**Kick-off: floor-standing six-axis industrial robot arm**

A car-parts maker wants to load and unload its press and casting lines without people in the cell. It runs the robots itself, and its own fitters repair them. We plan to build 200 a year.

**The work**
- Gripper and part together weigh 210 kg. Their common centre lies up to 240 mm out from the tool face and 270 mm aside.
- Reach is 2.7 m from the turning axis to the wrist's centre.
- The three main axes turn at 100°/s or more, the wrist axes at 150°/s or more.
- It must reach a station directly behind it from either side. The tool must tilt ±110° and turn ±300°.
- It returns to a taught point within ±0.2 mm.

**The place**
- It stands on the concrete hall floor, held by M16 anchors, on at most 1.7 m by 1.7 m.
- The robot is set in place by a truck with forks 120 mm wide and 50 mm thick. That lift may weigh no more than 1,250 kg.
- The air carries metal dust and oil mist.
- The last 700 mm of the arm before the wrist reach into dies, so no cable may hang there.
- The control cabinet is a separate project. It supplies 400 V drives and plugs in at the robot's foot.

**Rules and upkeep**
- Tools fit to ISO 9409-1-125-6-M10.
- Loss of power must leave the load held.
- The three main axes need mechanical limits that, as ISO 10218-1 asks, stop the full load from top speed. Such an overrun should use up replaceable parts, not the structure.
- The fitters must be able to change any motor where the robot stands.

We have our own machining, sheet-metal, welding, painting and assembly shops. Outside suppliers cover castings, forgings, plastics, rubber, gears, hydraulics, drives and electronics.

---

**1. What the load asks of each joint**

The payload pulls with 210 × 9.81 = 2,060 N. With 260 mm from wrist centre to tool face, its centre lies √(500² + 270²) = 568 mm from the wrist's centre. That is 1,170 N m, or about 1,210 with the wrist's own weight. About the tool axis it is 2,060 × 0.27 = 556 N m. The elbow and shoulder figures add estimated arm weights, with the tool straight out. Tilted 28°, it holds the load 68 mm further out, which adds 2,060 × 0.068 = 140 N m to both.

| Axis | Held, N m | Rated / peak, N m | Motor × ratio × 0.8, N m | Top speed |
|---|---|---|---|---|
| 1 | none | 3,140 / 7,840 | 26 × 256.5: 5,335 | 123°/s |
| 2 | 11,550, less 6,700 | 4,900 / 12,250 | 26 × 267: 5,554 | 115°/s |
| 3 | 5,060 | 5,200 / 13,000 | 26 × 252: 5,242 | 112°/s |
| 4 | 1,210 | 1,400 / 3,670 | 8 × 220: 1,408 | 179°/s |
| 5 | 1,210 | 1,250 / 3,100 | 8 × 231: 1,478 | 172°/s |
| 6 | 560 | 730 / 1,960 | 6 × 154: 739 | 219°/s |

Axis 1 only accelerates. The payload at 3.23 m has 2,190 kg m²; reaching 2.15 rad/s in a second takes 4,700 N m, which leaves 3,140 of the peak for the arm.

**2. A plain serial arm**

The shoulder stands 350 mm forward and 675 mm up. The links are 1,150 and 1,220 mm, with a 160 mm offset at the elbow. A linkage could keep the 28 kg elbow motor low, but would save only 28 × 9.81 × 1.15 = 316 N m at the shoulder, for two more bars and their bearings. Motor 3 therefore sits on its axis.

**3. Taking weight off the shoulder**

Unaided, motor 2 would need 11,550 / (267 × 0.8) = 54 N m, twice what it gives. A counterweight half a metre behind the axis would weigh 6,700 / (9.81 × 0.5) = 1,370 kg, more than the whole permitted lift. A pulling gas-and-oil cylinder does it instead. At 185 bar, its 55 mm bore and 22 mm rod give 37 kN, on a 182 mm lever with the arm 85° forward: 6,700 N m. Spherical roller bearings in both eyes keep the rod straight when its horn gives.

**4. A wrist without hanging cables**

Three motors behind the elbow would need nested shafts and bevel gears down the forearm. Instead the whole forearm rolls on a hollow axis 4, with motor 5 inside it and motor 6 in the tilting body. Carrying those two forward costs axis 3 about 170 N m.

- **Axis 4:** reducer 4 only drives. A 160 × 295 × 35 crossed roller bearing carries the forearm. It sees an estimated 9,500 N m of tilt at axis 3's peak and bears 19,700.
- **Axis 5:** a motor in line with its reducer would stand at least 150 mm out of the wrist's side. It lies across the forearm instead and drives through a 5M belt, 48 to 72 teeth. An eccentric moves it 1.5 mm either way.
- **The fork:** reducer 5's bearings carry the wrist alone, from the near cheek. The cheek's root has a 20 mm radius and walls swelling to about 30 mm. The far cheek touches the wrist only with a seal lip, and serves as a cable tray.

**5. More than a full circle, and a safe end to it**

A fixed stop cannot allow 185° both ways. A dog under the column therefore pushes a slider that travels 133 mm either way before it meets a wall on the base.

A bare cast stop that gave 3 mm would meet 10.7 kJ / 0.003 m = 3.6 MN. Mild steel sleeves fold at a steady force instead, and are replaced afterwards. These are estimates:

| Axis | Force × stroke | Energy to stop |
|---|---|---|
| 1 | 165 kN × 68 mm = 11.2 kJ | 10.7 kJ |
| 2 | 244 kN × 31 mm = 7.6 kJ | 7.3 kJ |
| 3 | 147 kN × 21 mm = 3.1 kJ | 3.0 kJ |

**6. Cables that twist gently**

- Through axis 1 the bundle has 1,120 mm between clamps: 185 / 1.12 = 165° per metre.
- Outside loops cross the shoulder and elbow; between them the harness runs inside the lower arm.
- Through axis 4 the leads run in a loop and a spiral, 2,390 mm between clamps: 350 / 2.39 = 146° per metre.
- Motor 6's leads wind on an 84 mm drum. Over 250° it pays out 201 mm, which moves a U-loop 100 mm along the tray.
- No cable crosses axis 6.

**7. Holding it to the floor**

Axis 2's peak, the balancer's pull and the overhanging weight tip the foot with about 22 kN m; a crash on its stop gives an estimated 70: 51 from the stop itself, the rest from the balancer and the arm's sudden slowing. A 1,500 mm square, 30 mm steel plate spreads this over twelve M16 anchors. Three of them, 1,350 mm from the far edge, would each take 70 / (3 × 1.35) = 17 kN even without the robot's weight. The plate weighs some 530 kg and is laid first, so it is not part of the robot's lift. Two tunnels through the base, 150 × 72 mm, take the forks.

**8. Iron low down, aluminium past the elbow**

At 200 a year, sand casting gives closed, hollow shapes from simple patterns. Base, column and lower arm are ductile iron; arm housing, forearm and far cheek are A356. The wrist body, with ten M10 threads in its side and sixteen M8 at its front, is iron too.

The input gears of axes 2 and 3 stand on their motor shafts without bearings of their own. Motor and reducer pilots must therefore agree within 0.04 mm, and the motor's face be parallel within 0.02. These surfaces are milled, then ground in one holding.

**Making**
- Castings: 3 mm of stock on machined faces, 1.5° draft on most pattern-formed walls.
- Covers, brackets, rails and panel: laser-cut sheet, three of the brackets bent.
- Pins, cable tubes, sleeves, motor plate and tool flange: turned.
- Lead drum: sintered PA12.
- Bought: motors with brakes and absolute encoders, cycloidal reducers, ground first-stage gears, balancer, bearings, seals, belt and connectors.

**Assembly and service**
1. Anchor the plate; bolt on the base with stop slider and reducer 1.
2. Lower the column; fit motor 1, then reducer and motor 2.
3. Hang the lower arm and screw it from inside its open hub. Pin the balancer in without pressure, then charge it.
4. Build the elbow and forearm on the bench and hang them as one.
5. Fit reducer 5, belt, motor 5 and wrist. Thread and plug the harness, then fit the far cheek and lead drum.
6. Clamp the harness, close the covers, fill the gears, set the zero scales and run in. Unbolt the robot from its plate for the journey.

For a new belt only the belt cover, the tray cap and a sight plug come off. Motor 5 comes out once the lead drum and far cheek are off, motor 6 once its leads are free and tool flange and reducer 6 are off.

**Check against the brief**
- **Payload: missed at full stretch, forward and behind.** Held out forward with the tool tilted, axis 2 carries 4,850 + 140 = 4,990 of 4,900 N m. With the arm upright and the load out behind, it carries at least 5,060 + 140 = 5,200, and the balancer adds about 370. That is within peak torque, but not for continuous holding. Reducer 2 must be one rated above 5,200 + 370 = 5,570 N m; its larger seats and added weight have to be worked out. At the same ratio motor 2 gives 5,554, which is too little, so the new reducer needs a higher ratio too; up to 315 still allows 100°/s without the motor inducing more than the 350 V that motor 1 does. Axis 3 uses all of its rating and axis 5 97%, so both must be worked out again from the parts' true weights before release. The tilt that the reducers' own bearings can take is still to be checked on the units bought.
- **Reach:** met, 350 + 1,150 × sin 85° + √(1,220² + 160²) = 2,726 mm against 2,700.
- **Speeds:** met, at least 112 and 172°/s against 100 and 150.
- **Ranges:** met; ±185° at the base, ±125° tilt, ±350° tool, against 180, 110 and 300.
- **Repeatability:** to be tested. One arcminute of lost motion is 0.8 mm at full reach, so taught points must be approached with the gears loaded one way. Axis 1 has no weight to do that, nor has any other axis where its load balances. The controller, a separate project, must therefore turn these into each taught point from the same side, and the test must show that friction then keeps their gears there.
- **Lift and forks:** the forks fit; the weight, estimated at 1,070 kg from a robot of the same class, isn't yet shown to keep within 1,250. It must be summed from the parts, with the new reducer 2, and then confirmed on the scales.
- **Floor space:** met, 1.5 m square of the 1.7 allowed.
- **Anchors:** M16 fit; their 17 kN is to be checked against the hall's concrete.
- **Dust and oil mist:** lip seals, O-rings and gaskets close the gear rooms and covers; to be tested. The base and forearm are still open: dust reaches the encoder board through the 2 mm gap under the foot and the cable tube of axis 1, and axis 5's belt through the cable tube of axis 4. All three openings must be sealed in the model first.
- **No hanging cables near the dies:** met; the last loop hangs at the elbow housing.
- **400 V supply and plugs at the foot:** met; all six motors are for 400 V, and the power and signal sockets sit on the base.
- **Tool face:** met in size, but two screw pockets leave only two 64° arcs of the recess wall to centre on. The buyer must be asked whether his grippers can use these or the whole 160 mm rim; if not, reducer 6's screws must move clear of the wall.
- **Power loss:** met; brake 2 alone holds 60 × 267 = 16,000 N m against 11,690 without the balancer, and brakes 3 to 6 hold over twice their loads. Axis 5's belt lies between its brake and the load, so the service manual has it inspected every six months and replaced every two years, or at the first crack or worn tooth. A torn or slackened belt would drop the load all the same: the manual has the load set down and the wrist propped before anyone works under it or slackens the belt.
- **Overrun:** to be tested. The sleeves' margins are a few percent, so they need a crush test, and the reducers must be examined after any crash.
- **Motors changed in place:** met, with the arm propped first, since each axis's brake leaves with its motor. With no load on, the arm's 11,550 − 2,060 × 2.88 = 5,620 N m can't hold down the balancer's 6,700, so the manual has the balancer's pressure let off at its filling valve, until the gauge shows none, before motor 2 comes out. The balancer is charged again once motor 2 is back.
- **First castings:** the forearm's thin near wall is only just fed as it freezes, and the two screw holes of the elbow stop end only 2.7 mm apart in the lower arm. Inspect both.

**A load that can drop, an arm that can spring up**
The service manual opens with two orders, without which fitters could be hurt. Set down the load and prop the wrist before anyone works under it or slackens axis 5's belt. Prop the arm and let off the balancer, until its gauge shows none, before motor 2 comes out.

The new reducer 2 and the dust seals of base and forearm are not in the model that follows, and hold up its release.

design.py (build123d, millimetres) builds the pieces and their assembly, and ends with product, the parts list, where each made piece names the folder of its shop programs. Its other words: bodies: what moves as one, the first standing still; joins: how the copies of a body hold; joints: a tree, each at 0 in the pose drawn; stops: copies that meet at the end of a range; loops: pins that close a linkage; couples: gears, screws, belts and cables; followers: pushed along until they touch; cables: drawn only; order: each copy with the way it comes from, and how far; show: about six seconds of the product at work; stands: false if it is held, hung or bolted down; mounted: what a wall, door or bench holds; pushed: stays until it is moved on; yearly: how many are made in a year; spec: the ratings, loads, sizes and flows of such a product; drives: what moves each axis; tools: tool points with their payload; unit: two parts of one bought reducer or screw; tolerances: datums, sizes and fits that matter, by piece. Part 1 of 6:

FILE: design.py
"""Six-axis handling robot, 210 kg payload, 2.7 m reach, on its floor plate."""

import math
from collections import namedtuple
from functools import cache

from build123d import *


X, Y, Z = Vector(1, 0, 0), Vector(0, 1, 0), Vector(0, 0, 1)
ADD, CUT, KEEP = Mode.ADD, Mode.SUBTRACT, Mode.INTERSECT


def face(x, y, z, way):
    """A place whose z axis points along way."""
    return Plane((x, y, z), x_dir=Y if abs(way.X) > 0.01 else X, z_dir=way).location


def lift(place, z):
    return place * Pos(0, 0, z)


def flip(place):
    return place * Rot(180, 0, 0)


def ring(place, r, angles):
    return [place * Rot(0, 0, a) * Pos(r, 0, 0) for a in angles]


def evenly(count, first=0):
    return [first + 360 * k / count for k in range(count)]


def groups(middles, count, step):
    return [m + step * (k - (count - 1) / 2) for m in middles for k in range(count)]


def polar(r, angle, about=(0, 0)):
    return about[0] + r * math.cos(math.radians(angle)), about[1] + r * math.sin(math.radians(angle))


# ---- Axes
PLATE_T = 30
SHOULDER_X, SHOULDER_Z = 350, 675
ARM_L, ELBOW_OFFSET, FOREARM_L, WRIST_L = 1150, 160, 1220, 260
SWING, LEAN, PITCH, ROLL, BEND = -3, -27.5, 30, 0, -29
RANGES = {1: (-185, 185), 2: (-50, 85), 3: (-120, 155), 4: (-350, 350), 5: (-125, 125), 6: (-350, 350)}
POSE = {1: SWING, 2: LEAN, 3: 90 + PITCH - LEAN, 4: ROLL, 5: BEND, 6: 0}

# ---- Shop sizes
STOCK = 3  # on every cast face that is machined
DRAFT = 1.5  # on cast walls that the pattern forms
FIT = 0.04  # off the diameter of pilots and pins
TIGHT = 0.02  # on the diameter of bearing journals and pressed dowels
FLOAT = 0.5  # end room of a floating bearing
GAP = 0.05  # between the turning parts of a bought unit
THREAD_PITCH = {3: 0.5, 4: 0.7, 5: 0.8, 6: 1, 8: 1.25, 10: 1.5, 12: 1.75, 16: 2, 20: 2.5, 24: 3}
CLEAR = {3: 3.4, 4: 4.5, 5: 5.5, 6: 6.6, 8: 9, 10: 11, 12: 13.5, 16: 17.5, 24: 26}
HEAD = {3: (5.5, 2.5), 4: (7, 3), 5: (8.5, 4), 6: (10, 5), 8: (13, 6), 10: (16, 8), 12: (18, 10), 16: (24, 14), 20: (30, 17), 24: (36, 19)}  # ISO 4762: head, key
SUNK_HEAD = {5: 11.2, 6: 13.44}  # ISO 10642

# Holes start at their places and run along -z; spot is a spot face (diameter, depth) that ends there.
Holes = namedtuple("Holes", "places d depth tap tap_depth ream spot sink", defaults=(0, 0, False, None, 0))
# A seat is a round machined room with its floor at place; the casting is open inside "core", and "island" stays standing.
Seat = namedtuple("Seat", "place d height core lead island", defaults=(0, 0, 0))


def tapped(places, m, depth, spot=None, drill=None):
    return Holes(places, round(m - THREAD_PITCH[m], 2), drill or depth + 3 * THREAD_PITCH[m], m, depth, spot=spot)


def port(places, depth, spot=None):
    """An oil port, M16 x 1.5."""
    return Holes(places, 14.5, depth + 5, 16, depth, spot=spot)


def passing(places, m, depth, spot=None, sink=0):
    return Holes(places, CLEAR[m], depth + 2, spot=spot, sink=sink)


# ---- Servo motors: z = 0 is the flange's face, the shaft points to +z
Motor = namedtuple("Motor", "flange flange_t body pilot pilot_h circle screw shaft shaft_l shoulder stator brake length cap key end_screw seal")
BIG = Motor(180, 18, 160, 114.3, 6, 200, 12, 35, 79, 10, 170, 238, 288, 124, (10, 8, 50), 10, 130)
MID = Motor(130, 12, 120, 110, 5, 145, 8, 22, 55, 10, 115, 155, 190, 76, (6, 6, 32), 6, 116)
SMALL = Motor(100, 10, 96, 80, 4, 115, 6, 19, 40, 6, 100, 132, 164, 56, (6, 6, 20), 6, 86)
Plug = namedtuple("Plug", "thread pitch d elbow length")  # keyed and angled, with a coupling nut
M40, M23, M17, PLUG_GRIP = Plug(40, 1.5, 46, 32, 80), Plug(23, 1, 27, 22, 45), Plug(17, 1, 21, 22, 42), 6
MOTOR_PLUGS = {BIG: (M40, M17), MID: (M23, M17)}  # power and encoder; the small motor has glands and flying leads
CORD, GROOVE_W, GROOVE_DEPTH = 3, 4, 2.4  # of all O-rings: squeezed by 20%, in a groove filled to 74%

# ---- Cycloidal reducers: z = 0 is the output's face; setback, front, back and length lie below it
Reducer = namedtuple("Reducer", "output nose setback flange front back pilot length bore case_r case_angles case_m rings out_m")
THIRDS = (90, 210, 330)
R1 = Reducer(300, 380, 10, 440, 71, 109, 380, 121, 130, 205, groups([-76], 10, 8) + groups([168], 2, 8) + groups([84], 12, 8), 12, [(125, evenly(18, 10))], 16)
R2 = Reducer(250, 284, 10, 325, 49, 89, 284, 137, 52, 152.5, evenly(36, 5), 12, [(109, groups(THIRDS, 8, 13)), (83, groups(THIRDS, 3, 20))], 12)
R3 = Reducer(210, 248, 10, 296, 48, 78, 256, 160, 52, 138, evenly(28), 10, [(90, groups(THIRDS, 6, 16)), (65, groups(THIRDS, 2, 30))], 12)
R4 = Reducer(210, 295, 0, 302, 0, 44, 244, 76, 80, 135, groups([115], 11, 10) + groups([295], 7, 10), 10, [(92, evenly(12, 15))], 10)
R5 = Reducer(166, 182, 5, 214, 16, 40, 182, 66, 44, 99, evenly(16), 8, [(70, groups((90, 270), 5, 18))], 10)
R6 = Reducer(108, 158, 4, 190, 21, 42, 160, 68, 32, 87, evenly(16, 11.25), 8, [(43, groups((90, 270), 5, 23))], 10)
INPUT_BEARING_D, INPUT_BEARING_DEPTHS = 52, (20, 44)
PILOT_DEPTH, CASE_SEAL_Z, R1_SEAL, R4_SEAL = 6, 6, 210, 199  # the O-ring of a case lies CASE_SEAL_Z behind its flange
# Reducer 4 only drives. A crossed roller bearing on its face carries the forearm, and the hub of its output passes through that bearing
MAIN_BEARING, MAIN_ROLLER, MAIN_SINK, MAIN_ANGLES = (160, R4.nose, 35), 14, (17.5, 10.8), evenly(12, 5)
R4_LIP, R4_HUB_GRIP, R4_HUB_BORE, R4_TUBE_Z, R4_PIN_R = 4, 10, 120, 22, 69
R4_HUB_L = MAIN_BEARING[2] + R4_HUB_GRIP
CLOCK_PIN_D, CLOCK_PIN_L = 8, 20  # a spring pin in each output clocks its link

# ---- First stages
Stage = namedtuple("Stage", "module wheel pinion width angle screw_r screw_m flange_t")
STAGE_1 = Stage(2.5, 108, 32, 22, 150, 78, 8, 12)
STAGE_4 = Stage(2, 96, 24, 18, 15, 50, 6, 8)
BACKLASH = 0.1
BELT_PITCH, BELT_W, BELT_T, BELT_SPAN, PULLEY_W = 5, 15, 2, 261.8, 18  # 5M, 825 long
PULLEY_TEETH, BELT_TAKE_UP = (48, 72), 1.5  # an eccentric slides motor 5 this far either way to tension the belt
ECCENTRIC_D, ECCENTRIC_H, ECCENTRIC_THROW = 22, 18, 2.5
RATIOS = {1: 76, 2: 267, 3: 252, 4: 55, 5: 154, 6: 154}  # of the reducers alone
BEARING_1, BEARING_4 = (130, 165, 18), (80, 100, 10)
SEAL_1, SEAL_4, SEAL_5 = (100, 120, 12), (60, 80, 8), (90, 110, 8)
Tube = namedtuple("Tube", "d bore length flange flange_t screw_r")
TUBE_1, TUBE_4 = Tube(100, 88, 255, 128, 8, 57), Tube(60, 50, 174, 88, 8, 37)
TUBE_SEAL_Z = -8


def centres(stage):
    return stage.module * (stage.wheel + stage.pinion) / 2


def motor_screws(place, m, z=0):
    return [flip(p) for p in ring(lift(place, -z), m.circle / 2, evenly(4, 45))]


def case_screws(place, r, z):
    return ring(lift(place, -z), r.case_r, r.case_angles)


def output_screws(place, r, z=0):
    return [p for radius, angles in r.rings for p in ring(lift(place, z), radius, angles)]


def clock_pin(place, r):
    """On the outer ring of an output's screws, between the last and the first; reducer 4 has it in the end of its hub."""
    radius, angles = r.rings[0]
    radius, z = (R4_PIN_R, R4_HUB_L) if r is R4 else (radius, 0)
    return ring(lift(place, z), radius, [(angles[0] + angles[-1]) / 2 - 180])[0]


def clock_hole(*places):
    return Holes(list(places), CLOCK_PIN_D, CLOCK_PIN_L / 2 + 1)


def tube_screws(place, t, z=0):
    return ring(lift(place, z), t.screw_r, evenly(4, 45))


# ---- Zero scales: a pair faces each other across a joint; the second is stuck on while the calibrated robot stands at zero; the ticks lie on the +y edge
SCALE_W, SCALE_H, SCALE_T, TICK_PITCH, TICK_W, TICK_DEPTH = 22, 12, 1, 2, 0.15, 0.3
TICKS = [(k * TICK_PITCH, 4 if k else 8) for k in range(-4, 5)]  # x, length

# ---- End stops: sleeves of mild steel that fold up at a steady force, and are renewed after a crash
# Each stops its axis, with the motor's rotor, from top speed at rated load.
Crush = namedtuple("Crush", "d length floor")
CRUSH_BORE, CRUSH_1, CRUSH_2, CRUSH_3 = 34, Crush(42, 110, 0), Crush(44, 50, 3), Crush(41.5, 34, 3)

# ---- Floor plate
PLATE_W, PLATE_R, PLATE_BEVEL = 1500, 130, 1
ANCHOR_FAR, ANCHOR_NEAR, ANCHOR_H, WASHER_D, WASHER_T = 600, 500, 92, 50, 3
ANCHORS = [Rot(0, 0, a) * Pos(ANCHOR_FAR, y, PLATE_T) for a in evenly(4) for y in (-ANCHOR_NEAR, 0, ANCHOR_NEAR)]

# ---- Base: z = 0 is the mounting face
BOLT_R, BOLT_ANGLES, DOWEL_ANGLES, DOWEL_D = 467, groups(evenly(4, 45), 2, 15), (45, 225), 20
FOOT_T, FOOT_SEAT, BASE_H, BASE_WALL, COLLAR_R, COLLAR_H = 30, 22, 190, 14, 228, 232
BASE_LOW, BASE_TOP = (372, 222, 408), (240, 105, 375)  # crown of the front, corner x, half width
FOOT_RELIEF = 2  # the base stands on four pads
FORK_Y, FORK_Z, FORK_W, FORK_H = 284, 139, 150, 72
DECK_UNDER, R1_Z = 139, 169
BOX_X, BOX_Z, BOX_W, BOX_H = -372, 150, 330, 150
R1_AT = face(0, 0, R1_Z, -Z)
TUBE_1_AT = face(0, 0, DECK_UNDER, -Z)
BOX_AT = face(BOX_X, 0, BOX_Z, -X)
BOX_SCREWS = [Pos(x, y) for x in (-153, 0, 153) for y in (-64, 64)]
GASKET_T, SPACER_H, PANEL_T = 6, 4, 4  # the spacers leave the foam squeezed by a third
POWER_AT, SIGNAL_AT = Pos(-95, 0), Pos(-2, -28)
POWER_CUT, POWER_FLANGE, POWER_SCREWS = (82, 74), (124, 90, 4), [Pos(x, y) for x in (-55, 55) for y in (-32.5, 32.5)]  # bulkhead housing of size 32 B
SIGNAL_CUT, SIGNAL_FLANGE, SIGNAL_SCREWS = 20, (26, 26, 2), ring(Pos(), 14, evenly(4, 45))  # flange socket of size M23
EARTH_AT = Pos(9, 20)
BASE_EARTH_AT, DRAIN_AT, BASE_BRACKET_AT = Pos(0, 90), Pos(-45, -78), Pos(-88, 0) * Rot(0, 0, 90)  # under the deck
BOARD_W, BOARD_H, BOARD_T, BOARD_X, STANDOFF_H = 110, 84, 1.6, 76, 10
BOARD_HOLES = [(x, y) for x in (-50, 50) for y in (-37, 37)]
CELL_X = 22.5
CELL_PEGS = [Pos(CELL_X + side * 23.24, -side * 6) for side in (1, -1)]  # of the holder for an AA cell
CABINET_PLUG, ENCODER_PLUGS = (-42, 0), [(x, y) for y in (28, -28) for x in (-19, 4, 27)]
# The trailing stop of axis 1 lies on the connector box. Its slider is a crush tube between two shoes, whose feet run under two rails.
# The column's dog passes inside the near end wall, takes the slider along by a shoe's wing, and presses it straight against the far wall
DOG_R, DOG_SIZE, DOG_Z = 300, (34, 68), 243
TRAIL_AT, TRAIL_W, TRAIL_TRAVEL, CHANNEL_W, CHANNEL_DEPTH, SLIDER_PLAY = Pos(-284, 0, 233), 100, 133, 68, 11, 1
SHOE_T, SHOE_H, SHOE_NECK, SHOE_FOOT, SHOE_WING, SHOE_SOCKET, CRUSH_1_Z = 15, 52, 46, 54, 60, 5, 28
SLIDER_HALF = CRUSH_1.length / 2 - SHOE_SOCKET + SHOE_T
TRAIL_END, TRAIL_FLOOR = TRAIL_TRAVEL + SLIDER_HALF, lift(TRAIL_AT, -CHANNEL_DEPTH)
RAIL_W, RAIL_SCREWS = (TRAIL_W - SHOE_NECK - SLIDER_PLAY) / 2, [Pos(42, y) for y in (-176, -88, 0, 88, 176)]
BED_SIDES, BED_R, END_WALL_H = (-TRAIL_W / 2 - 4, TRAIL_W / 2 + 2), 396, SHOE_H - 2
RAILS = ring(TRAIL_AT, 0, (0, 180))
SHOES = [side * face(0, SLIDER_HALF, 0, -Y) for side in ring(TRAIL_FLOOR, 0, (0, 180))]
BASE_SCALE = Pos(0, R1.flange / 2 + 11, TRAIL_AT.position.Z) * Rot(0, 0, 180)
R1_SCALE = face(0, 1 - R1.flange / 2, R1_Z - BASE_SCALE.position.Z - 7, -Y)

# ---- Column: same origin as the base
DISC_R, DISC_UNDER, DECK_Z, DECK_T, APRON_Z, MOTOR_1_Z = 278, R1_Z + R1.back, 366, 28, 337, 388
GEAR_1_Z, BEARING_1_Z, PINION_ROOM = 310, 344, 96
SKIRT_MOUTH_R, SKIRT_ROOT_R = 266, 251  # inside; the skirt thickens from its rim to the deck, which feeds it as it freezes
CHEEK_R, CHEEK_NEAR, CHEEK_FAR, MOTOR_2_Y, R2_Y = 184, -43, 102, 112, -95
HORN_X, HORN_Z, HORN_NEAR, HORN_FAR, HORN_FACE = -468, 595, -140, -88, -182
PEDESTAL = [(96, 352), (210, 352), (210, 322), (350, 322), (444, 512, 120), (526, 618), (SHOULDER_X, SHOULDER_Z), (176, 700), (156, 500, 300), (128, 390, 60)]
PEDESTAL_POCKET = [(156, 372, 8), (215, 372), (240, 339), (326, 339, 12), (428, 545, 8), (192, 610, 8), (182, 495, 200)]
PEDESTAL_WALL, WEB_Y, WEB_WINDOW, COLUMN_PARTING = 20, 0, (70, 36, 14, 296, 378), 84
# The far side of the pedestal is a closed box, flared to the deck: z, front, far side at the back, far side at the front
BOX_BACK, BOX_ROWS = 184, [(322, 356, 196, 108), (400, 424, 168, 120), (470, 468, 138, 118), (540, 504, 100, 106), (620, 522, 92, 92)]
BOX_CORE_HOLE = (56, 290, 432)  # diameter, x, z
FRONT_STOP, BACK_STOP, STOP_R, STOP_Y, LUG_W, CRUSHED_H = 95, -60, 211, 12, 46, 19  # the leans at which the sleeves of axis 2 are used up
BACK_POST = [(150, 0), (242, 0, 4), (242, -26, 10), (95, -108)]  # from axis 2, and behind the sleeve's seat
NOSE_RIB, NOSE_Y = [(362, 326), (400, 340, 20), (490, 500, 200), (587, 594, 6), (587, 630), (500, 630), (420, 500), (345, 340)], (-10, 62)
NOSE_SLOT, NOSE_SLOT_Y = [(330, 375), (450, 375), (520, 490), (400, 490)], (20, 44)
NOSE_HOLLOW = [(425, 505), (474, 505), (552, 598), (480, 598)]
HORN = [(30, 352), (30, 368), (-62, 422, 80), (-200, 445, 120), (-425, 662, 50), (-545, 628, 50), (-467, 492, 200), (-352, 305, 20), (-205, 285), (-180, 352)]
HORN_POCKET = [(-95, 384, 8), (-100, 410, 8), (-210, 428, 120), (-385, 590, 12), (-455, 515, 12), (-372, 384, 12)]
HORN_WINDOW = (-305, 425, 70)  # x, z, diameter: the harness passes here
R2_AT, CHEEK_AT = face(SHOULDER_X, R2_Y, SHOULDER_Z, -Y), face(SHOULDER_X, 0, SHOULDER_Z, Y)
MOTOR_1_AT = Rot(0, 0, STAGE_1.angle) * face(centres(STAGE_1), 0, MOTOR_1_Z, -Z)
MOTOR_2_AT = face(SHOULDER_X, MOTOR_2_Y, SHOULDER_Z, -Y) * Rot(0, 0, 180)
HORN_AT = face(HORN_X, HORN_FACE, HORN_Z, -Y)
FRONT_STOP_AT = Pos(SHOULDER_X, STOP_Y, SHOULDER_Z) * Rot(0, FRONT_STOP, 0) * face(LUG_W / 2 + CRUSHED_H, 0, STOP_R, -X)
BACK_STOP_AT = Pos(SHOULDER_X, STOP_Y, SHOULDER_Z) * Rot(0, BACK_STOP, 0) * face(-LUG_W / 2 - CRUSHED_H, 0, STOP_R, X)
HORN_EAR_AT, HORN_EAR_T = face(-240, HORN_FAR - 6, 570, Y) * Rot(0, 0, 90), 14  # carries the clamp that ends the twist of axis 1
DOG_AT = face(DOG_R, 0, DOG_Z, -Z)
COLUMN_SCALE = Pos(SHOULDER_X, 48, SHOULDER_Z + CHEEK_R + 3) * Rot(0, 0, 180)
TRAY_SCREWS = ring(Pos(0, 0, DECK_Z + 2), 247, (256, 284))
COLUMN_PLUGS = ring(Pos(0, 0, DECK_Z), 140, [80]) + ring(face(SHOULDER_X, CHEEK_FAR - 2, SHOULDER_Z, Y), 118, (90, 270))

# ---- Lower arm: x runs from axis 2 to axis 3, y to the back, z outward from the robot's middle
ARM_WALL, RIB_T, ARM_POINTS = 14, 12, 32
Hub = namedtuple("Hub", "x r face seat web boss_r boss_z pocket_r")
SHOULDER_HUB, ELBOW_HUB = Hub(0, 166, 68, -R2_Y, 123, 56, 216, 150), Hub(ARM_L, 141, 238, 262, 287, 44, 356, 127)
# x, front, back, inner, outer, fullness, rise of the outer side toward the back
ARM_ROWS = [(-SHOULDER_HUB.r, 0, 0, 74, 256, 9, 0), (-100, 0, 0, 72, 272, 9, 14), (0, -166, 166, 71, 312, 8, 30), (110, -141, 212, 71, 372, 5, 30),
            (230, -92, 252, 76, 424, 3.4, 14), (345, -46, 268, 104, 458, 3, 4), (460, -20, 269, 138, 478, 2.9, 0), (690, -30, 250, 194, 478, 2.9, 0),
            (920, -84, 198, 239, 468, 3.6, 0), (1040, -120, 166, 241, 452, 5.5, 16), (ARM_L, -141, 141, 241, 426, 8, 24),
            (1235, 0, 0, 242, 403, 9, 17), (ARM_L + ELBOW_HUB.r, 0, 0, 244, 386, 9, 0)]
PIN_X, PIN_Y, PIN_D, BALANCER_Y, EYE_W = -8, 185, 40, -215, 50
CLEVIS_R, CLEVIS_IN, CLEVIS_OUT, PIN_FLOOR = 50, 150, 272, 162
PIN_AT = Pos(PIN_X, PIN_Y, CLEVIS_OUT)
PIN_COVER_T, PIN_COVER_SCREWS = 4, ring(Pos(), 29, groups([-84], 4, 36))
ARM_LUG, STOP_LUG_L = (STOP_R + 18, 0, -STOP_Y - 24), 76  # the end of the stop lug of axis 2
LUG_RIB, LUG_RIB_T = [(-120, 60), (-120, 170), (90, 170, 60), (240, 60)], 24  # across the inside of the wall that the lug stands on
LUG_SLEEVE_AT = face(STOP_R, -LUG_W / 2, -STOP_Y, -Y)
ARM_SCALES = [face(STOP_R - 11, 0, ARM_LUG[2], -Z) * Rot(0, 0, 90), Pos(ARM_L, 0) * Rot(0, 0, -20) * face(0, -ELBOW_HUB.r - 3, 258, -Y) * Rot(0, 0, 180)]
ARM_PADS, PAD_SIZE, PAD_PITCH = [(310, 88, 453), (735, 112, 482)], (76, 42), 40
SHOULDER_POST, ELBOW_POST = Rot(0, 0, -30) * Pos(122, 0, 285), Pos(ARM_L, 0) * Rot(0, 0, 210) * Pos(96, 0, 367)
POST_SCREWS = [Pos(-11, 0), Pos(11, 0)]
ARM_EARTH_AT = Rot(0, 0, -14) * Pos(76, 0, SHOULDER_HUB.web + STOCK) * Rot(0, 0, 90)  # behind the shoulder plate
# The finger of axis 3 is a wedge, so that each sleeve meets its lug squarely
FINGER_AT, FINGER_W, FINGER_SLANT, FINGER_IN, FINGER_OUT = Pos(ARM_L, 0) * Rot(0, 0, 185.5) * Pos(194, 0, 208), 34, 21, 24, 50
FINGER_SLEEVES = [FINGER_AT * Pos(0, s * FINGER_W / 2) * Rot(0, 0, s * FINGER_SLANT) * face(0, 0, 0, s * Y) for s in (1, -1)]


def hub_at(hub):
    return Pos(hub.x, 0, hub.seat) * Rot(0, 0, 60)


# ---- Arm housing: origin on axis 3, x along the forearm
HOUSING_R, HOUSING_WALL, HOUSING_NEAR, HOUSING_FRONT, EAR_R = 166, 20, -172, 380, 160
R3_AT, R3_PILOT_L = face(0, -ELBOW_HUB.seat, 0, -Y), 42
MOTOR_3_AT = lift(R3_AT, R2_Y - MOTOR_2_Y)
ROOT_X = HOUSING_FRONT + 2
BULKHEAD_X, GEAR_4_X, BEARING_4_X, LEDGE_X, R4_X = 220, 275, 248, 276, 366
BRACE_Y, BRACE_WALL, BRACE_HOLE = -62, 22, (46, 180, 36)  # the box between the ear and the bulkhead


def on_axis_4(x, way=X):
    return face(x, 0, ELBOW_OFFSET, way)


R4_AT = on_axis_4(R4_X)
MOTOR_4_AT = on_axis_4(BULKHEAD_X) * Rot(0, 0, STAGE_4.angle) * Pos(centres(STAGE_4), 0)
HOUSING_WINDOW = [(42, 196, 11), (140, 262, 20), (176, 262, 10), (156, 186, 14)]
HOUSING_SLOT_AT = face(222, HOUSING_NEAR, 112, -Y) * Rot(0, 0, -66)
STOP_LUGS, STOP_LUG_Y = (6, 40), -232
TOP_PAD_AT = Pos(328, 0, ELBOW_OFFSET + HOUSING_R + 6)
BRACKET_AT = face(335, -176, 176, -Y)
BRACKET_SCREWS = [Pos(x, y) for x in (-14, 14) for y in (-30, 30)]
HOUSING_PLUGS = ring(flip(MOTOR_3_AT), 106, (180, 90)) + ring(on_axis_4(BULKHEAD_X, -X), 76, (75, 285))
SCALE_4_AT = Rot(-30, 0, 0) * face(HOUSING_FRONT + 1, -HOUSING_R - 1, 0, -Y)
HOUSING_SCALES = [Rot(0, 110, 0) * Pos(0, -224, EAR_R + 4) * Rot(0, 0, 180), Pos(0, 0, ELBOW_OFFSET) * SCALE_4_AT * Pos(-9, 0) * Rot(0, 0, -90)]

# ---- Forearm: origin on axis 4, above axis 3
FOREARM_WALL, ROOT_R, ROOT_T, ROOT_BORE = 8, 163, 32, 112
FORK_OUT, FORK_IN, FORK_R = -188, -93, 116
# x, radius of the tube, near side, half height of the near side, its edge radius
FOREARM_ROWS = [(402, 151, -153, 134, 110), (560, 150, -163, 131, 98), (720, 142, -175, 124, 78), (840, 122, -184, 118, 56),
                (950, 111, FORK_OUT, FORK_R, 33), (1070, 110, FORK_OUT, FORK_R, 14)]
CROTCH, CROTCH_SLOPE = 122, 0.7
# The near cheek carries the wrist alone. Its root is rounded, and the upper and lower walls swell inward round that corner
CROTCH_R, SWELL_AT, SWELL_SIZE, SWELL_SLOPE = 20, Pos(1040, -92, 84), (110, 44, 20), 55
SUPPORT_Y, SUPPORT_T, SUPPORT_R, SUPPORT_TIP_R, SUPPORT_OUT, SUPPORT_BACK, SUPPORT_HALF, SUPPORT_WALL = 45, 14, 73, 80, 128, 842, 95, 12
MOTOR_5_X, BELT_Y, PULLEY_ROOM = FOREARM_L - BELT_SPAN, -166.5, 164
PULLEY_GAP, SIGHT_D, SIGHT_AT = 6.5, 22, face(MOTOR_5_X, -144, -FORK_R, -Z)  # behind the motor pulley, and a sight hole under it
MOTOR_5_AT, MOTOR_5_SEAT_T = face(MOTOR_5_X, -112, 0, -Y), 19
MOTOR_5_WALL = [(300, 16), (160, MOTOR_5_SEAT_T)]  # width, depth; its thicker middle feeds the motor's seat from the ring of reducer 5 as it freezes
HAUNCH, HAUNCH_Y = 20, -126  # between that wall and the ring
ROOT_AT = face(R4_X + MAIN_BEARING[2], 0, 0, X)  # where the inner ring of the main bearing lies
WRIST_HALF = 90
R5_AT = face(FOREARM_L, -WRIST_HALF, 0, Y)
COVER_T, COVER_R, COVER_TAIL, COVER_TAIL_R, COVER_RIM = 3, 97, 74, 62, 17
FLAT_GASKET_T, GASKET_GAP = 1, 0.8  # under the three covers of the forearm, squeezed by a fifth
COVER_AT = face(FOREARM_L, FORK_OUT + COVER_T + GASKET_GAP, 0, -Y)
COVER_SCREWS = ring(Pos(), 88, (-73, 0, 73)) + [Pos(-116, y) for y in (-32, 32)]
LID_AT, LID_SIZE, LID_RIM = face(565, 140, 0, Y), (230, 124), 17
LID_FEED = 44  # the lid's frame runs on into the root flange, which feeds it as it freezes
LID_SCREWS = [Pos(x, y) for x in (-85, 0, 85) for y in (-53, 53)]
SUPPORT_SCREW_Z = SUPPORT_HALF - 11
SUPPORT_SCREWS = [face(x, SUPPORT_Y, side * SUPPORT_SCREW_Z, Y) for x in (866, 940, 1014) for side in (-1, 1)]
SUPPORT_DOWELS, SUPPORT_DOWEL_D = [face(903, SUPPORT_Y, SUPPORT_SCREW_Z, Y), face(977, SUPPORT_Y, -SUPPORT_SCREW_Z, Y)], 8
SUPPORT_DOWEL_IN, SUPPORT_DOWEL_OUT = 12, 8  # both holes end in a shoulder, so that a dowel cannot walk out
SUPPORT_DOWEL_ANGLE = X.get_angle(SUPPORT_DOWELS[1].position - SUPPORT_DOWELS[0].position)
CAP_AT = face(FOREARM_L, SUPPORT_OUT, 0, Y)
CAP_SCREWS = ring(Pos(), SUPPORT_TIP_R - 7, (-90, -30, 30, 90)) + [Pos(x, side * z) for x, z in ((-75, 70), (-150, 66), (-225, 66), (-300, 66), (-367, 40)) for side in (1, -1)]
SUPPORT_FLOOR, COUPLER_L, CLIP_BAND = 101, 70, 2
# The tray is open over the screws of motor 5 and over its eccentric; between them a bridge carries the couplers of motor 6
TRAY_BACK, BRIDGE_W, BRIDGE_T, ECCENTRIC_WELL = 846, 70, 9, 28
COUPLER_CLIPS = [face(945, SUPPORT_FLOOR, side * 15.5, Y) * Rot(0, 0, 90 + 90 * side) for side in (1, -1)]
SHELF_T, LEAD_CLAMP_BOSS, LEAD_CLAMP_GRIP = 31, 16, 24  # the wall under the support arm
LEAD_CLAMP_AT = face(828, SUPPORT_Y - SHELF_T - LEAD_CLAMP_BOSS, 0, -Y)
ECCENTRIC_AT = flip(MOTOR_5_AT * Pos((MID.flange + ECCENTRIC_D) / 2, ECCENTRIC_THROW, 2))
FOREARM_SCALES = [SCALE_4_AT * Pos(9, 0) * Rot(0, 0, 90), face(FOREARM_L + SUPPORT_TIP_R + 2, 8 - FORK_IN, 0, X) * Rot(0, 0, 90)]

# ---- Wrist body and tool flange: origin in the wrist's centre, x along axis 6
BARREL_R, BARREL_STEP, DRUM_R, DRUM_TAPER, DRUM_WALL, SPIGOT_D, TRUNNION_BORE, TRUNNION_END = 89, 160, 101, 9, 12, R5.bore, 42, 105
# Rim (160 h8), centring recess (80 H7 x 8), circle, threads and pin hole (H7) are those of ISO 9409-1-125-6-M10. The reducer's screws lie under the recess's floor.
FLANGE_D, FLANGE_T, FLANGE_LIP, FLANGE_COLLAR, FLANGE_CIRCLE, FLANGE_PIN = 160, 26, 3, 164, 125, 10
FLANGE_RECESS, FLANGE_RECESS_DEPTH, FLANGE_BORE, FLANGE_BORE_DEPTH = 80, 8, 46, 12
FLANGE_POCKET, FLANGE_POCKET_W, FLANGE_SEAL = 18.5, 18, 48
R6_AT = face(WRIST_L - FLANGE_T, 0, 0, X)
MOTOR_6_AT, MOTOR_PLATE_T, MOTOR_PLATE_D = face(146, 0, 0, X), 11, 154  # a step under the bore, so that its O-ring passes the grease outlet untouched
MOTOR_PLATE_SCREWS = ring(Pos(), 67, groups(evenly(4), 2, 30))
GREASE_OUTLET_AT = face(162, BARREL_R - 1, 0, Y)
# The leads of motor 6 wind on a drum on the trunnion, by less than a turn. What they pay out over the range of axis 5, 201 mm, moves a U-loop 100 mm
# along the support arm's tray; the loop's other leg lies fast in a groove round the tray's tip
LEAD_DRUM_R, LEAD_DRUM_H, LEAD_DRUM_FLANGE, LEAD_DRUM_TURN, LEAD_DRUM_GRIP, LEAD_DRUM_SCREWS = 42, 21, 2, 65, 10, ring(Pos(), 32, (-40, 100))
LOOP_NEAREST, LOOP_RUN, LEAD_GROOVE_R, LEAD_GROOVE_W = 8, 56, 62.5, 9
TRUNNION_AT = face(0, TRUNNION_END, 0, Y) * Rot(0, 0, LEAD_DRUM_TURN)
GROMMET_Z, GROMMET_GRIP, GROMMET_HOLES = WRIST_HALF - DRUM_WALL - 2 - TRUNNION_END, 10, [(8, 9, 10), (6, 8, -4)]  # diameter, x, y
WRIST_SCALE = face(SUPPORT_TIP_R + 10, WRIST_HALF - 2, 0, Y) * Rot(0, 0, 90)
R6_SCALE = face(1 - R6.flange / 2, 0, -R6.front - 7, -X) * Rot(0, 0, 180)

# ---- Balancer: x runs from its eye on the column toward the arm
BARREL_D, BARREL_L, ROD_D, ROD_L, PISTON_D = 66, 450, 22, 480, 55
BORE_START, PISTON_L, GLAND_L = 140, 24, 12  # the piston stays clear of both ends while axis 2 lies on a crushed sleeve
ACCUMULATORS = [(305, -113, 68, 373), (268, 98, 62, 335)]  # x, z, radius, and x of the port
ACCUMULATOR_TILTS = [Pos(), Rot(-47, 0, 0)]  # the upper one leans to the far side, clear of the arm on its back stop
KEEPER_D, KEEPER_T, KEEPER_SCREWS = 68, 5, [Pos(0, y) for y in (-11, 11)]
HORN_PIN_IN, HORN_PIN_COLLAR, HORN_PIN_SEAT = 70, 8, PIN_D + 0.07  # u6 in H7
# Each eye holds a spherical roller bearing between a shoulder and a circlip, so that the rod stays in line when the horn gives under its 37 kN
EYE_BEARING, EYE_SHOULDER, CYLINDER_EYE, ROD_EYE, ROD_EYE_W = (PIN_D, 80, 28), 73, 106, 98, 45
SLEEVE_OUT, SLEEVE_L = 48, (EYE_W - EYE_BEARING[2]) / 2
EYE_AT, NIPPLE_AT = face(0, 0, 0, Y), face(0, 0, 1 - CYLINDER_EYE / 2, -Z)
INTERNAL_CIRCLIP_T = 2.5  # ring thickness
INTERNAL_CIRCLIP_LUG = 8.5  # height of the lugs, across the ring
INTERNAL_CIRCLIP_B = 7  # ring's width opposite the gap
INTERNAL_CIRCLIP_HOLE = 3  # plier holes
INTERNAL_CIRCLIP_GROOVE = 83.5  # groove diameter
INTERNAL_CIRCLIP_GAP = 10.0  # gap between the lugs, fitted
GREASE_NIPPLE_D = 6  # thread, major diameter
GREASE_NIPPLE_DEEP = 5.5  # length of the thread
GREASE_NIPPLE_AF = 7  # hexagon, across flats
GREASE_NIPPLE_BODY = 3  # height of the hexagon
GREASE_NIPPLE_ANGLE = 0  # the head's lean from the thread's axis
GREASE_NIPPLE_Z = 3  # height at which the head's axis leaves the thread's
GREASE_NIPPLE_OUT = 0  # along the head's axis to its foot
GREASE_NIPPLE_HEAD = 6.5  # diameter of the head's bead, which the coupler grips

# ---- Harness
SLEEVE_D, BUNDLE_D, WRIST_LEADS_D, CLAMP_FOOT, SHEET_T, BEND_R, LUG_T = 48, 40, 18, 9, 6, 8, 1
TRAY_Y, TRAY_CLAMPS_X = -378, (-85, 145)
SHOULDER_PLATE = [(120, 82, 14), (60, 128, 14), (10, -84, 14), (92, -112, 14), (136, -56, 14)]
SHOULDER_PLATE_CLAMPS = [Pos(42, -8) * Rot(0, 0, -25) * Pos(x, 0) for x in (0, 40)]
TONGUE_TURN, TONGUE_FLAT, TONGUE_ANGLE, TONGUE_L, TONGUE_W, TONGUE_CLAMP = 150, 38, 35, 130, (-24, 76), (45, 50)
BRACKET_DROP, BRACKET_L, BRACKET_W, BRACKET_CLAMPS = 174, 112, 92, (50, 90)
BASE_BRACKET_SCREWS = [Pos(-26, 0), Pos(-8, 0)]


# ---- Sketches and features that the pieces share
def outline(points):
    """A closed sketch through (x, y) or (x, y, corner radius)."""
    corners, edges = [], []
    for before, here, after in zip([points[-1], *points], points, [*points[1:], points[0]]):
        p = Vector(*here[:2])
        if len(here) == 2:
            corners.append([p])
            continue
        u, v = (Vector(*before[:2]) - p).normalized(), (Vector(*after[:2]) - p).normalized()
        half = math.acos(u.dot(v)) / 2
        leg = here[2] / math.tan(half)
        corners.append([p + u * leg, p + (u + v).normalized() * here[2] * (1 / math.sin(half) - 1), p + v * leg])
    for corner, following in zip(corners, [*corners[1:], corners[0]]):
        if len(corner) == 3:
            edges.append(Edge.make_three_point_arc(*corner))
        if (corner[-1] - following[0]).length > 1e-6:
            edges.append(Edge.make_line(corner[-1], following[0]))
    return Face(Wire(edges))


def oblong(w, h, r=0, x=0, y=0):
    return outline([(x + i * w / 2, y + j * h / 2, r)[:3 if r else 2] for i, j in ((1, 1), (-1, 1), (-1, -1), (1, -1))])


def disc(d, x=0, y=0):
    return Pos(x, y) * Face(Wire.make_circle(d / 2))


def hexagon(flats):
    return outline([polar(flats / math.sqrt(3), a) for a in evenly(6)])


def egg(r, tail, tail_r):
    """A circle at the origin and a smaller one at x = tail, joined by their tangents."""
    a, way = math.degrees(math.acos((r - tail_r) / abs(tail))), 0 if tail > 0 else 180
    head, end = [polar(r, way + k) for k in (a, 180, -a)], [polar(tail_r, way + k, (tail, 0)) for k in (-a, 0, a)]
    return Face(Wire([Edge.make_three_point_arc(*head), Edge.make_line(head[2], end[0]), Edge.make_three_point_arc(*end), Edge.make_line(end[2], head[0])]))


def kidney(r, width, first, last):
    """A slot along a circle, from one angle to another."""
    half, middle = width / 2, (first + last) / 2
    outer, inner = [polar(r + half, a) for a in (first, middle, last)], [polar(r - half, a) for a in (last, middle, first)]
    arcs = [outer, [outer[2], polar(half, last + 90, polar(r, last)), inner[0]], inner, [inner[2], polar(half, first - 90, polar(r, first)), outer[0]]]
    return Face(Wire([Edge.make_three_point_arc(*arc) for arc in arcs]))


def pad(sketch, z0, z1, at=Pos(), mode=ADD, edge=0):
    """Extrudes a sketch from z0 to z1 of a place; edge rounds both ends."""
    if not edge:
        return extrude(lift(at, z0) * sketch, z1 - z0, dir=Plane(at).z_dir, mode=mode)
    with BuildPart() as rounded:
        extrude(sketch, z1 - z0, dir=Z)
        ends = rounded.edges().group_by(Axis.Z)
        fillet(ends[0] + ends[-1], edge)
    return add(lift(at, z0) * rounded.part, mode=mode)


def across(sketch, y0, y1, mode=ADD, edge=0):
    """Extrudes a side view (x, z) from y0 to y1."""
    return pad(sketch, -y1, -y0, face(0, 0, 0, -Y), mode, edge)


def along(sketch, x0, x1, mode=ADD, edge=0):
    """Extrudes an end view (y, z) from x0 to x1."""
    return pad(sketch, x0, x1, face(0, 0, 0, X), mode, edge)


def tapered(sketch, y0, y1, mode=ADD, edge=0, draft=DRAFT):
    """Extrudes a side view (x, z) from y0 to y1, narrowing by the draft; edge rounds the narrow end."""
    way = math.copysign(1, y1 - y0) * Y
    with BuildPart() as block:
        section = face(0, y0, 0, -Y) * sketch
        extrude(section if section.normal_at().dot(way) > 0 else -section, abs(y1 - y0), taper=draft)
        if edge:
            fillet(block.faces().sort_by(Axis((0, 0, 0), way))[-1].edges(), edge)
    return add(block.part, mode=mode)


def turned(profile, at=Pos(), mode=ADD, arc=360):
    """Revolves a profile (radius, z) about the z axis of a place."""
    return revolve(at * (Plane.XZ * outline(profile)), Axis(at.position, Plane(at).z_dir), arc, mode=mode)


def drill(*sets):
    """Cuts sets of holes, with their threads, spot faces, countersinks and drill points."""
    for h in sets:
        mouth = (h.tap or h.d) / 2
        profile = [(0, -h.depth - h.d / 2 * math.tan(math.radians(31))), (h.d / 2, -h.depth)]
        profile += [(h.d / 2, -h.tap_depth), (mouth, -h.tap_depth)] if h.tap else []
        profile += [(mouth, mouth - h.sink / 2), (h.sink / 2, 0)] if h.sink else [(mouth, 0)]
        profile += [(h.spot[0] / 2, 0), (h.spot[0] / 2, h.spot[1]), (0, h.spot[1])] if h.spot else [(0, 0)]
        tool = turned(profile, mode=Mode.PRIVATE)
        add([place * tool for place in h.places], mode=CUT)


def bore(*seats):
    """Cuts machined seats, with their lead-in chamfers."""
    for s in seats:
        r, inner = s.d / 2, s.island / 2
        mouth = [(r, s.height - s.lead), (r + s.lead, s.height)] if s.lead else [(r, s.height)]
        turned([(inner, 0), (r, 0), *mouth, (inner, s.height)], s.place, CUT)


def shaft_groove(d, z):
    """Cuts the groove for an O-ring that seals in a bore of diameter d."""
    floor = d / 2 - GROOVE_DEPTH
    turned([(floor, z - GROOVE_W / 2), (d / 2, z - GROOVE_W / 2), (d / 2, z + GROOVE_W / 2), (floor, z + GROOVE_W / 2)], mode=CUT)


def cored(*seats, mode=CUT):
    """The rooms that the mould leaves for seats: smaller by the machining stock."""
    for s in seats:
        pad(disc(s.d - 2 * STOCK), STOCK, s.height + STOCK + 1, s.place, mode)


def scale_pad(place, depth=10):
    """The flat pad under a zero scale."""
    pad(oblong(SCALE_W + 4, SCALE_H + 4, 3), -depth, 0, place)


def blend(rows, x):
    """The row at x, on smooth curves that pass through the given rows and never overshoot them."""
    rates = [[(v - u) / (b[0] - a[0]) for u, v in zip(a, b)] for a, b in zip(rows, rows[1:])]
    slopes = [rates[0], *([2 * p * q / (p + q) if p * q > 0 else 0 for p, q in zip(a, b)] for a, b in zip(rates, rates[1:])), rates[-1]]
    k = max([0] + [i for i, row in enumerate(rows[:-1]) if row[0] <= x])
    h = rows[k + 1][0] - rows[k][0]
    t = (x - rows[k][0]) / h
    return [(1 + 2 * t) * (1 - t) ** 2 * a + t * (1 - t) ** 2 * h * p + t * t * (3 - 2 * t) * b + t * t * (t - 1) * h * q
            for a, b, p, q in zip(rows[k], rows[k + 1], slopes[k], slopes[k + 1])]


def steps(first, last, count):
    return [first + (last - first) * k / count for k in range(count + 1)]


def on(place, spots, z=0):
    return [lift(place * spot, z) for spot in spots]


# ---- Floor plate
PLATE_HOLES = {
    "anchors": Holes(ANCHORS, 20, PLATE_T + 2),
    "base bolts": tapped(ring(Pos(0, 0, PLATE_T), BOLT_R, BOLT_ANGLES), 24, PLATE_T + 6),
    "dowels": Holes(ring(Pos(0, 0, PLATE_T), BOLT_R, DOWEL_ANGLES), DOWEL_D, 21, ream=True),
}


def make_floor_plate():
    with BuildPart() as plate:
        pad(oblong(PLATE_W, PLATE_W, PLATE_R), 0, PLATE_T)
        chamfer(plate.edges().group_by(Axis.Z)[-1], PLATE_BEVEL)
        drill(*PLATE_HOLES.values())
    return plate.part


# ---- Base
BASE_SEATS = {
    "reducer room": Seat(Pos(0, 0, R1_Z + PILOT_DEPTH), R1.nose + 12, STOCK, R1.output - 6),
    "reducer pilot": Seat(Pos(0, 0, R1_Z), R1.output, PILOT_DEPTH, TUBE_1.d - 6, 1),
    "screw face": Seat(TUBE_1_AT, 330, STOCK, TUBE_1.d - 6),
    "tube bore": Seat(face(0, 0, R1_Z + 7, -Z), TUBE_1.d, R1_Z + 7 - DECK_UNDER, TUBE_1.d - 6, 1),
}
BASE_HOLES = {
    "foot bolts": passing(ring(Pos(0, 0, FOOT_SEAT), BOLT_R, BOLT_ANGLES), 24, FOOT_SEAT, (46, FOOT_T - FOOT_SEAT + 1)),
    "dowels": Holes(ring(Pos(0, 0, FOOT_T), BOLT_R, evenly(4, 45)), DOWEL_D, FOOT_T + 2, ream=True),
    "reducer screws": passing(output_screws(R1_AT, R1, R1_Z - DECK_UNDER), R1.out_m, R1_Z - DECK_UNDER + STOCK),
    "tube screws": tapped(tube_screws(TUBE_1_AT, TUBE_1), 5, 10),
    "panel screws": tapped(on(BOX_AT, BOX_SCREWS), 6, 14),
    "bracket screws": tapped(on(TUBE_1_AT * BASE_BRACKET_AT, BASE_BRACKET_SCREWS), 8, 14),
    "earth screw": tapped([TUBE_1_AT * BASE_EARTH_AT], 6, 12),
    "oil drain": port([TUBE_1_AT * DRAIN_AT], R1_Z - DECK_UNDER + 4),
    "clock pin": clock_hole(flip(clock_pin(R1_AT, R1))),
    "rail screws": tapped([p for rail in RAILS for p in on(rail, RAIL_SCREWS)], 6, 16),
    "jacking holes": tapped(ring(Pos(0, 0, FOOT_T), BOLT_R - 24, evenly(4, 45)), 10, FOOT_T + 4),
}


def base_plan(z, inset=0):
    """The base's outline at a height: two flat sides between a crowned front and back."""
    crown, corner, half = (low + (top - low) * z / BASE_H for low, top in zip(BASE_LOW, BASE_TOP))
    crown, corner, half = crown - 1.2 * inset, corner - 0.7 * inset, half - inset
    front, back = ([(s * corner, -s * half, z), (s * crown, 0, z), (s * corner, s * half, z)] for s in (1, -1))
    plan = Face(Wire([Edge.make_three_point_arc(*front), Edge.make_line(front[2], back[0]), Edge.make_three_point_arc(*back), Edge.make_line(back[2], front[0])]))
    return plan.fillet_2d(14, plan.vertices())


def foot_plan():
    quarter = [(392, 70, 400), (358, 208, 50), (424, 284, 25), (286, 422, 25), (205, 410, 100)]
    half = quarter + [(-x, y, r) for x, y, r in reversed(quarter)]
    return outline(half + [(-x, -y, r) for x, y, r in half])


def foot_pad(angle, inset=0):
    return Rot(0, 0, angle) * face(BOLT_R - 2, 0, 0, -Z) * oblong(64 - 2 * inset, 172 - 2 * inset, max(18 - inset, 2))


def trail_top(inset=0):
    """The milled face that the rails lie on, from one end wall to the other."""
    return TRAIL_AT * oblong(TRAIL_W + 26 - 2 * inset, 2 * (TRAIL_END - inset), max(6.5 - inset, 0))


def trail_channel(inset=0):
    return TRAIL_FLOOR * oblong(CHANNEL_W - 2 * inset, 2 * (TRAIL_END - inset), max(6.5 - inset, 0))


def trail_bed():
    """The bed of the trailing stop with its two end walls, whose buttresses run down the sides of the connector box."""
    x, top, end, side = TRAIL_AT.position.X, TRAIL_FLOOR.position.Z + END_WALL_H, TRAIL_END - STOCK, BOX_W / 2 - 4
    half = [(end, TRAIL_AT.position.Z + STOCK), (end, top), (end + 34, top, 6), (end + 52, 216, 20), (side, 110), (side - 10, 210)]
    with BuildPart() as bed:
        along(outline(half + [(-y, *rest) for y, *rest in reversed(half)]), x + BED_SIDES[0], x + BED_SIDES[1])
        pad(disc(2 * DOG_R + DOG_SIZE[0] + 12), TRAIL_AT.position.Z + STOCK, top, mode=CUT)
        pad(disc(2 * BED_R), 0, DISC_UNDER, mode=KEEP)
    return bed.part


@cache
def base_skin():
    with BuildPart() as skin:
        loft([base_plan(FOOT_T - 6), base_plan(BASE_H)])
        fillet(skin.edges().group_by(Axis.Z)[-1], 8)
        extrude(Pos(0, 0, FOOT_RELIEF) * foot_plan(), FOOT_T - FOOT_RELIEF, dir=Z, taper=2)
        for angle in evenly(4, 45):
            extrude(Pos(0, 0, FOOT_RELIEF) * foot_pad(angle), FOOT_RELIEF + STOCK, taper=5)
        turned([(0, BASE_H - 9), (COLLAR_R + 2, BASE_H - 9), (COLLAR_R + 1, 210, 3), (COLLAR_R - 5, 211), (COLLAR_R - 6, COLLAR_H, 4), (0, COLLAR_H)])
        along(oblong(BOX_W, BOX_H, 12, 0, BOX_Z), BOX_X, -150)
    return skin.part


@cache
def base_room():
    """The hollow under the deck, between the two fork tunnels and below them"""
    with BuildPart() as room:
        loft([base_plan(-STOCK - 1, BASE_WALL + 4), base_plan(BASE_H - BASE_WALL, BASE_WALL)])
        for side in (1, -1):
            along(oblong(FORK_W + 70, FORK_H + 40, 26, side * (FORK_Y + 25), FORK_Z + 10), -400, 400, CUT)
        along(oblong(BOX_W - 44, BOX_H - 44, 10, 0, BOX_Z), BOX_X - 1, -160)
        turned([(0, DECK_UNDER - STOCK), (152, DECK_UNDER - STOCK), (178, 158), (224, 158, 12), (224, COLLAR_H), (0, COLLAR_H)], mode=CUT)
    return room.part


@cache
def base_casting():
    with BuildPart() as casting:
        add(base_skin())
        add(trail_bed())
        extrude(Pos(0, 0, STOCK) * trail_channel(STOCK), SHOE_H, dir=Z, mode=CUT)
        pad(oblong(SCALE_W + 8, 28, 4, 0, 4), BASE_H - 4 - BASE_SCALE.position.Z, -23, BASE_SCALE)
        scale_pad(BASE_SCALE, 24)
        add(base_room(), mode=CUT)
        for side in (1, -1):
            along(oblong(FORK_W, FORK_H, 16, side * FORK_Y, FORK_Z), -400, 400, CUT)
        floor = R1_Z + PILOT_DEPTH + STOCK
        turned([(0, floor), (205, floor, 6), (207, COLLAR_H + 1), (0, COLLAR_H + 1)], mode=CUT)
        cored(BASE_SEATS["reducer pilot"], BASE_SEATS["tube bore"])
    return casting.part


def make_base():
    with BuildPart() as base:
        add(base_casting())
        pad(oblong(900, 900), -2 * STOCK, 0, mode=CUT)
        for floor in (trail_top(), trail_channel()):
            extrude(floor, SHOE_H, dir=Z, mode=CUT)
        bore(*BASE_SEATS.values())
        drill(*BASE_HOLES.values())
    return base.part

# ---- Column
COLUMN_SEATS = {
    "reducer 1 face": Seat(face(0, 0, DISC_UNDER, -Z), 460, STOCK, R1.pilot - 6),
    "dog": Seat(DOG_AT, DOG_SIZE[1] + 8, STOCK),
    "reducer 1 pilot": Seat(face(0, 0, DISC_UNDER + 16, -Z), R1.pilot, 16, R1.pilot - 16, 1),
    "gear bearing": Seat(face(0, 0, BEARING_1_Z + BEARING_1[2], -Z), BEARING_1[1], BEARING_1[2], 146, 1),
    "sleeve room": Seat(face(0, 0, BEARING_1_Z + BEARING_1[2] + 5, -Z), 152, 5, 98),
    "tube way": Seat(Pos(0, 0, 360), TUBE_1.d + 4, 16, TUBE_1.d - 2),
    "seal face": Seat(Pos(0, 0, MOTOR_1_Z), 170, STOCK, SEAL_1[1] - 6),
    "seal": Seat(Pos(0, 0, MOTOR_1_Z - SEAL_1[2] - 1), SEAL_1[1], SEAL_1[2] + 1, TUBE_1.d - 2, 1),
    "motor 1 face": Seat(flip(MOTOR_1_AT), 256, STOCK, BIG.pilot - 6),
    "motor 1 pilot": Seat(lift(flip(MOTOR_1_AT), -24), BIG.pilot, 24, PINION_ROOM, 1),
    "reducer 2 face": Seat(lift(R2_AT, -R2.back), R2.flange + 7, R2.back + R2_Y - CHEEK_NEAR, R2.pilot - 6),
    "reducer 2 pilot": Seat(lift(R2_AT, -R2.length - 3), R2.pilot, R2.length + 3 - R2.back, R2.pilot - 16, 1),
    "motor 2 face": Seat(flip(MOTOR_2_AT), 256, STOCK, BIG.pilot - 6),
    "motor 2 pilot": Seat(lift(flip(MOTOR_2_AT), -35), BIG.pilot, 35, BIG.pilot - 6, 1),
    "horn face": Seat(HORN_AT, 100, STOCK, PIN_D - 6),
    "horn bore": Seat(lift(HORN_AT, HORN_FACE - HORN_FAR - 4), PIN_D, HORN_FAR - HORN_FACE + 4, PIN_D - 6, 1),
}
COLUMN_HOLES = {
    "reducer 1 screws": passing([flip(p) for p in case_screws(R1_AT, R1, DECK_Z - 2 - R1_Z)], R1.case_m, DECK_Z - DISC_UNDER, (22, 4)),
    "motor 1 screws": tapped(motor_screws(MOTOR_1_AT, BIG), BIG.screw, 20),
    "reducer 2 screws": tapped(case_screws(R2_AT, R2, R2.back), R2.case_m, 23),
    "motor 2 screws": tapped(motor_screws(MOTOR_2_AT, BIG), BIG.screw, 20, drill=24),
    "tray screws": tapped(TRAY_SCREWS, 8, DECK_T + 6),
    "oil plugs": port(COLUMN_PLUGS, 26, (28, 6)),
    "back sleeve": tapped([BACK_STOP_AT], 8, 12),
    "front stop": tapped([FRONT_STOP_AT * Pos(10, 14)], 8, 11),  # takes a spacer for a shorter range
    "clamp screw": passing([HORN_EAR_AT], 6, HORN_EAR_T),
}


def pedestal_box(wall=0):
    sections, back, near, lean = [], BOX_BACK, WEB_Y + PEDESTAL_WALL, 5
    for z, front, far_back, far_front in BOX_ROWS:
        plan = [(back + wall + lean, near), (front - 1.2 * wall - 3 * lean, near), (front - 1.2 * wall, COLUMN_PARTING - wall), (front - 1.2 * wall - 2, far_front - wall, 6),
                (back + wall + 2, far_back - 1.5 * wall, 6), (back + wall, COLUMN_PARTING - 1.5 * wall)]
        sections.append((Pos(0, 0, z) * outline(plan)).outer_wire())
    return Solid.make_loft(sections)
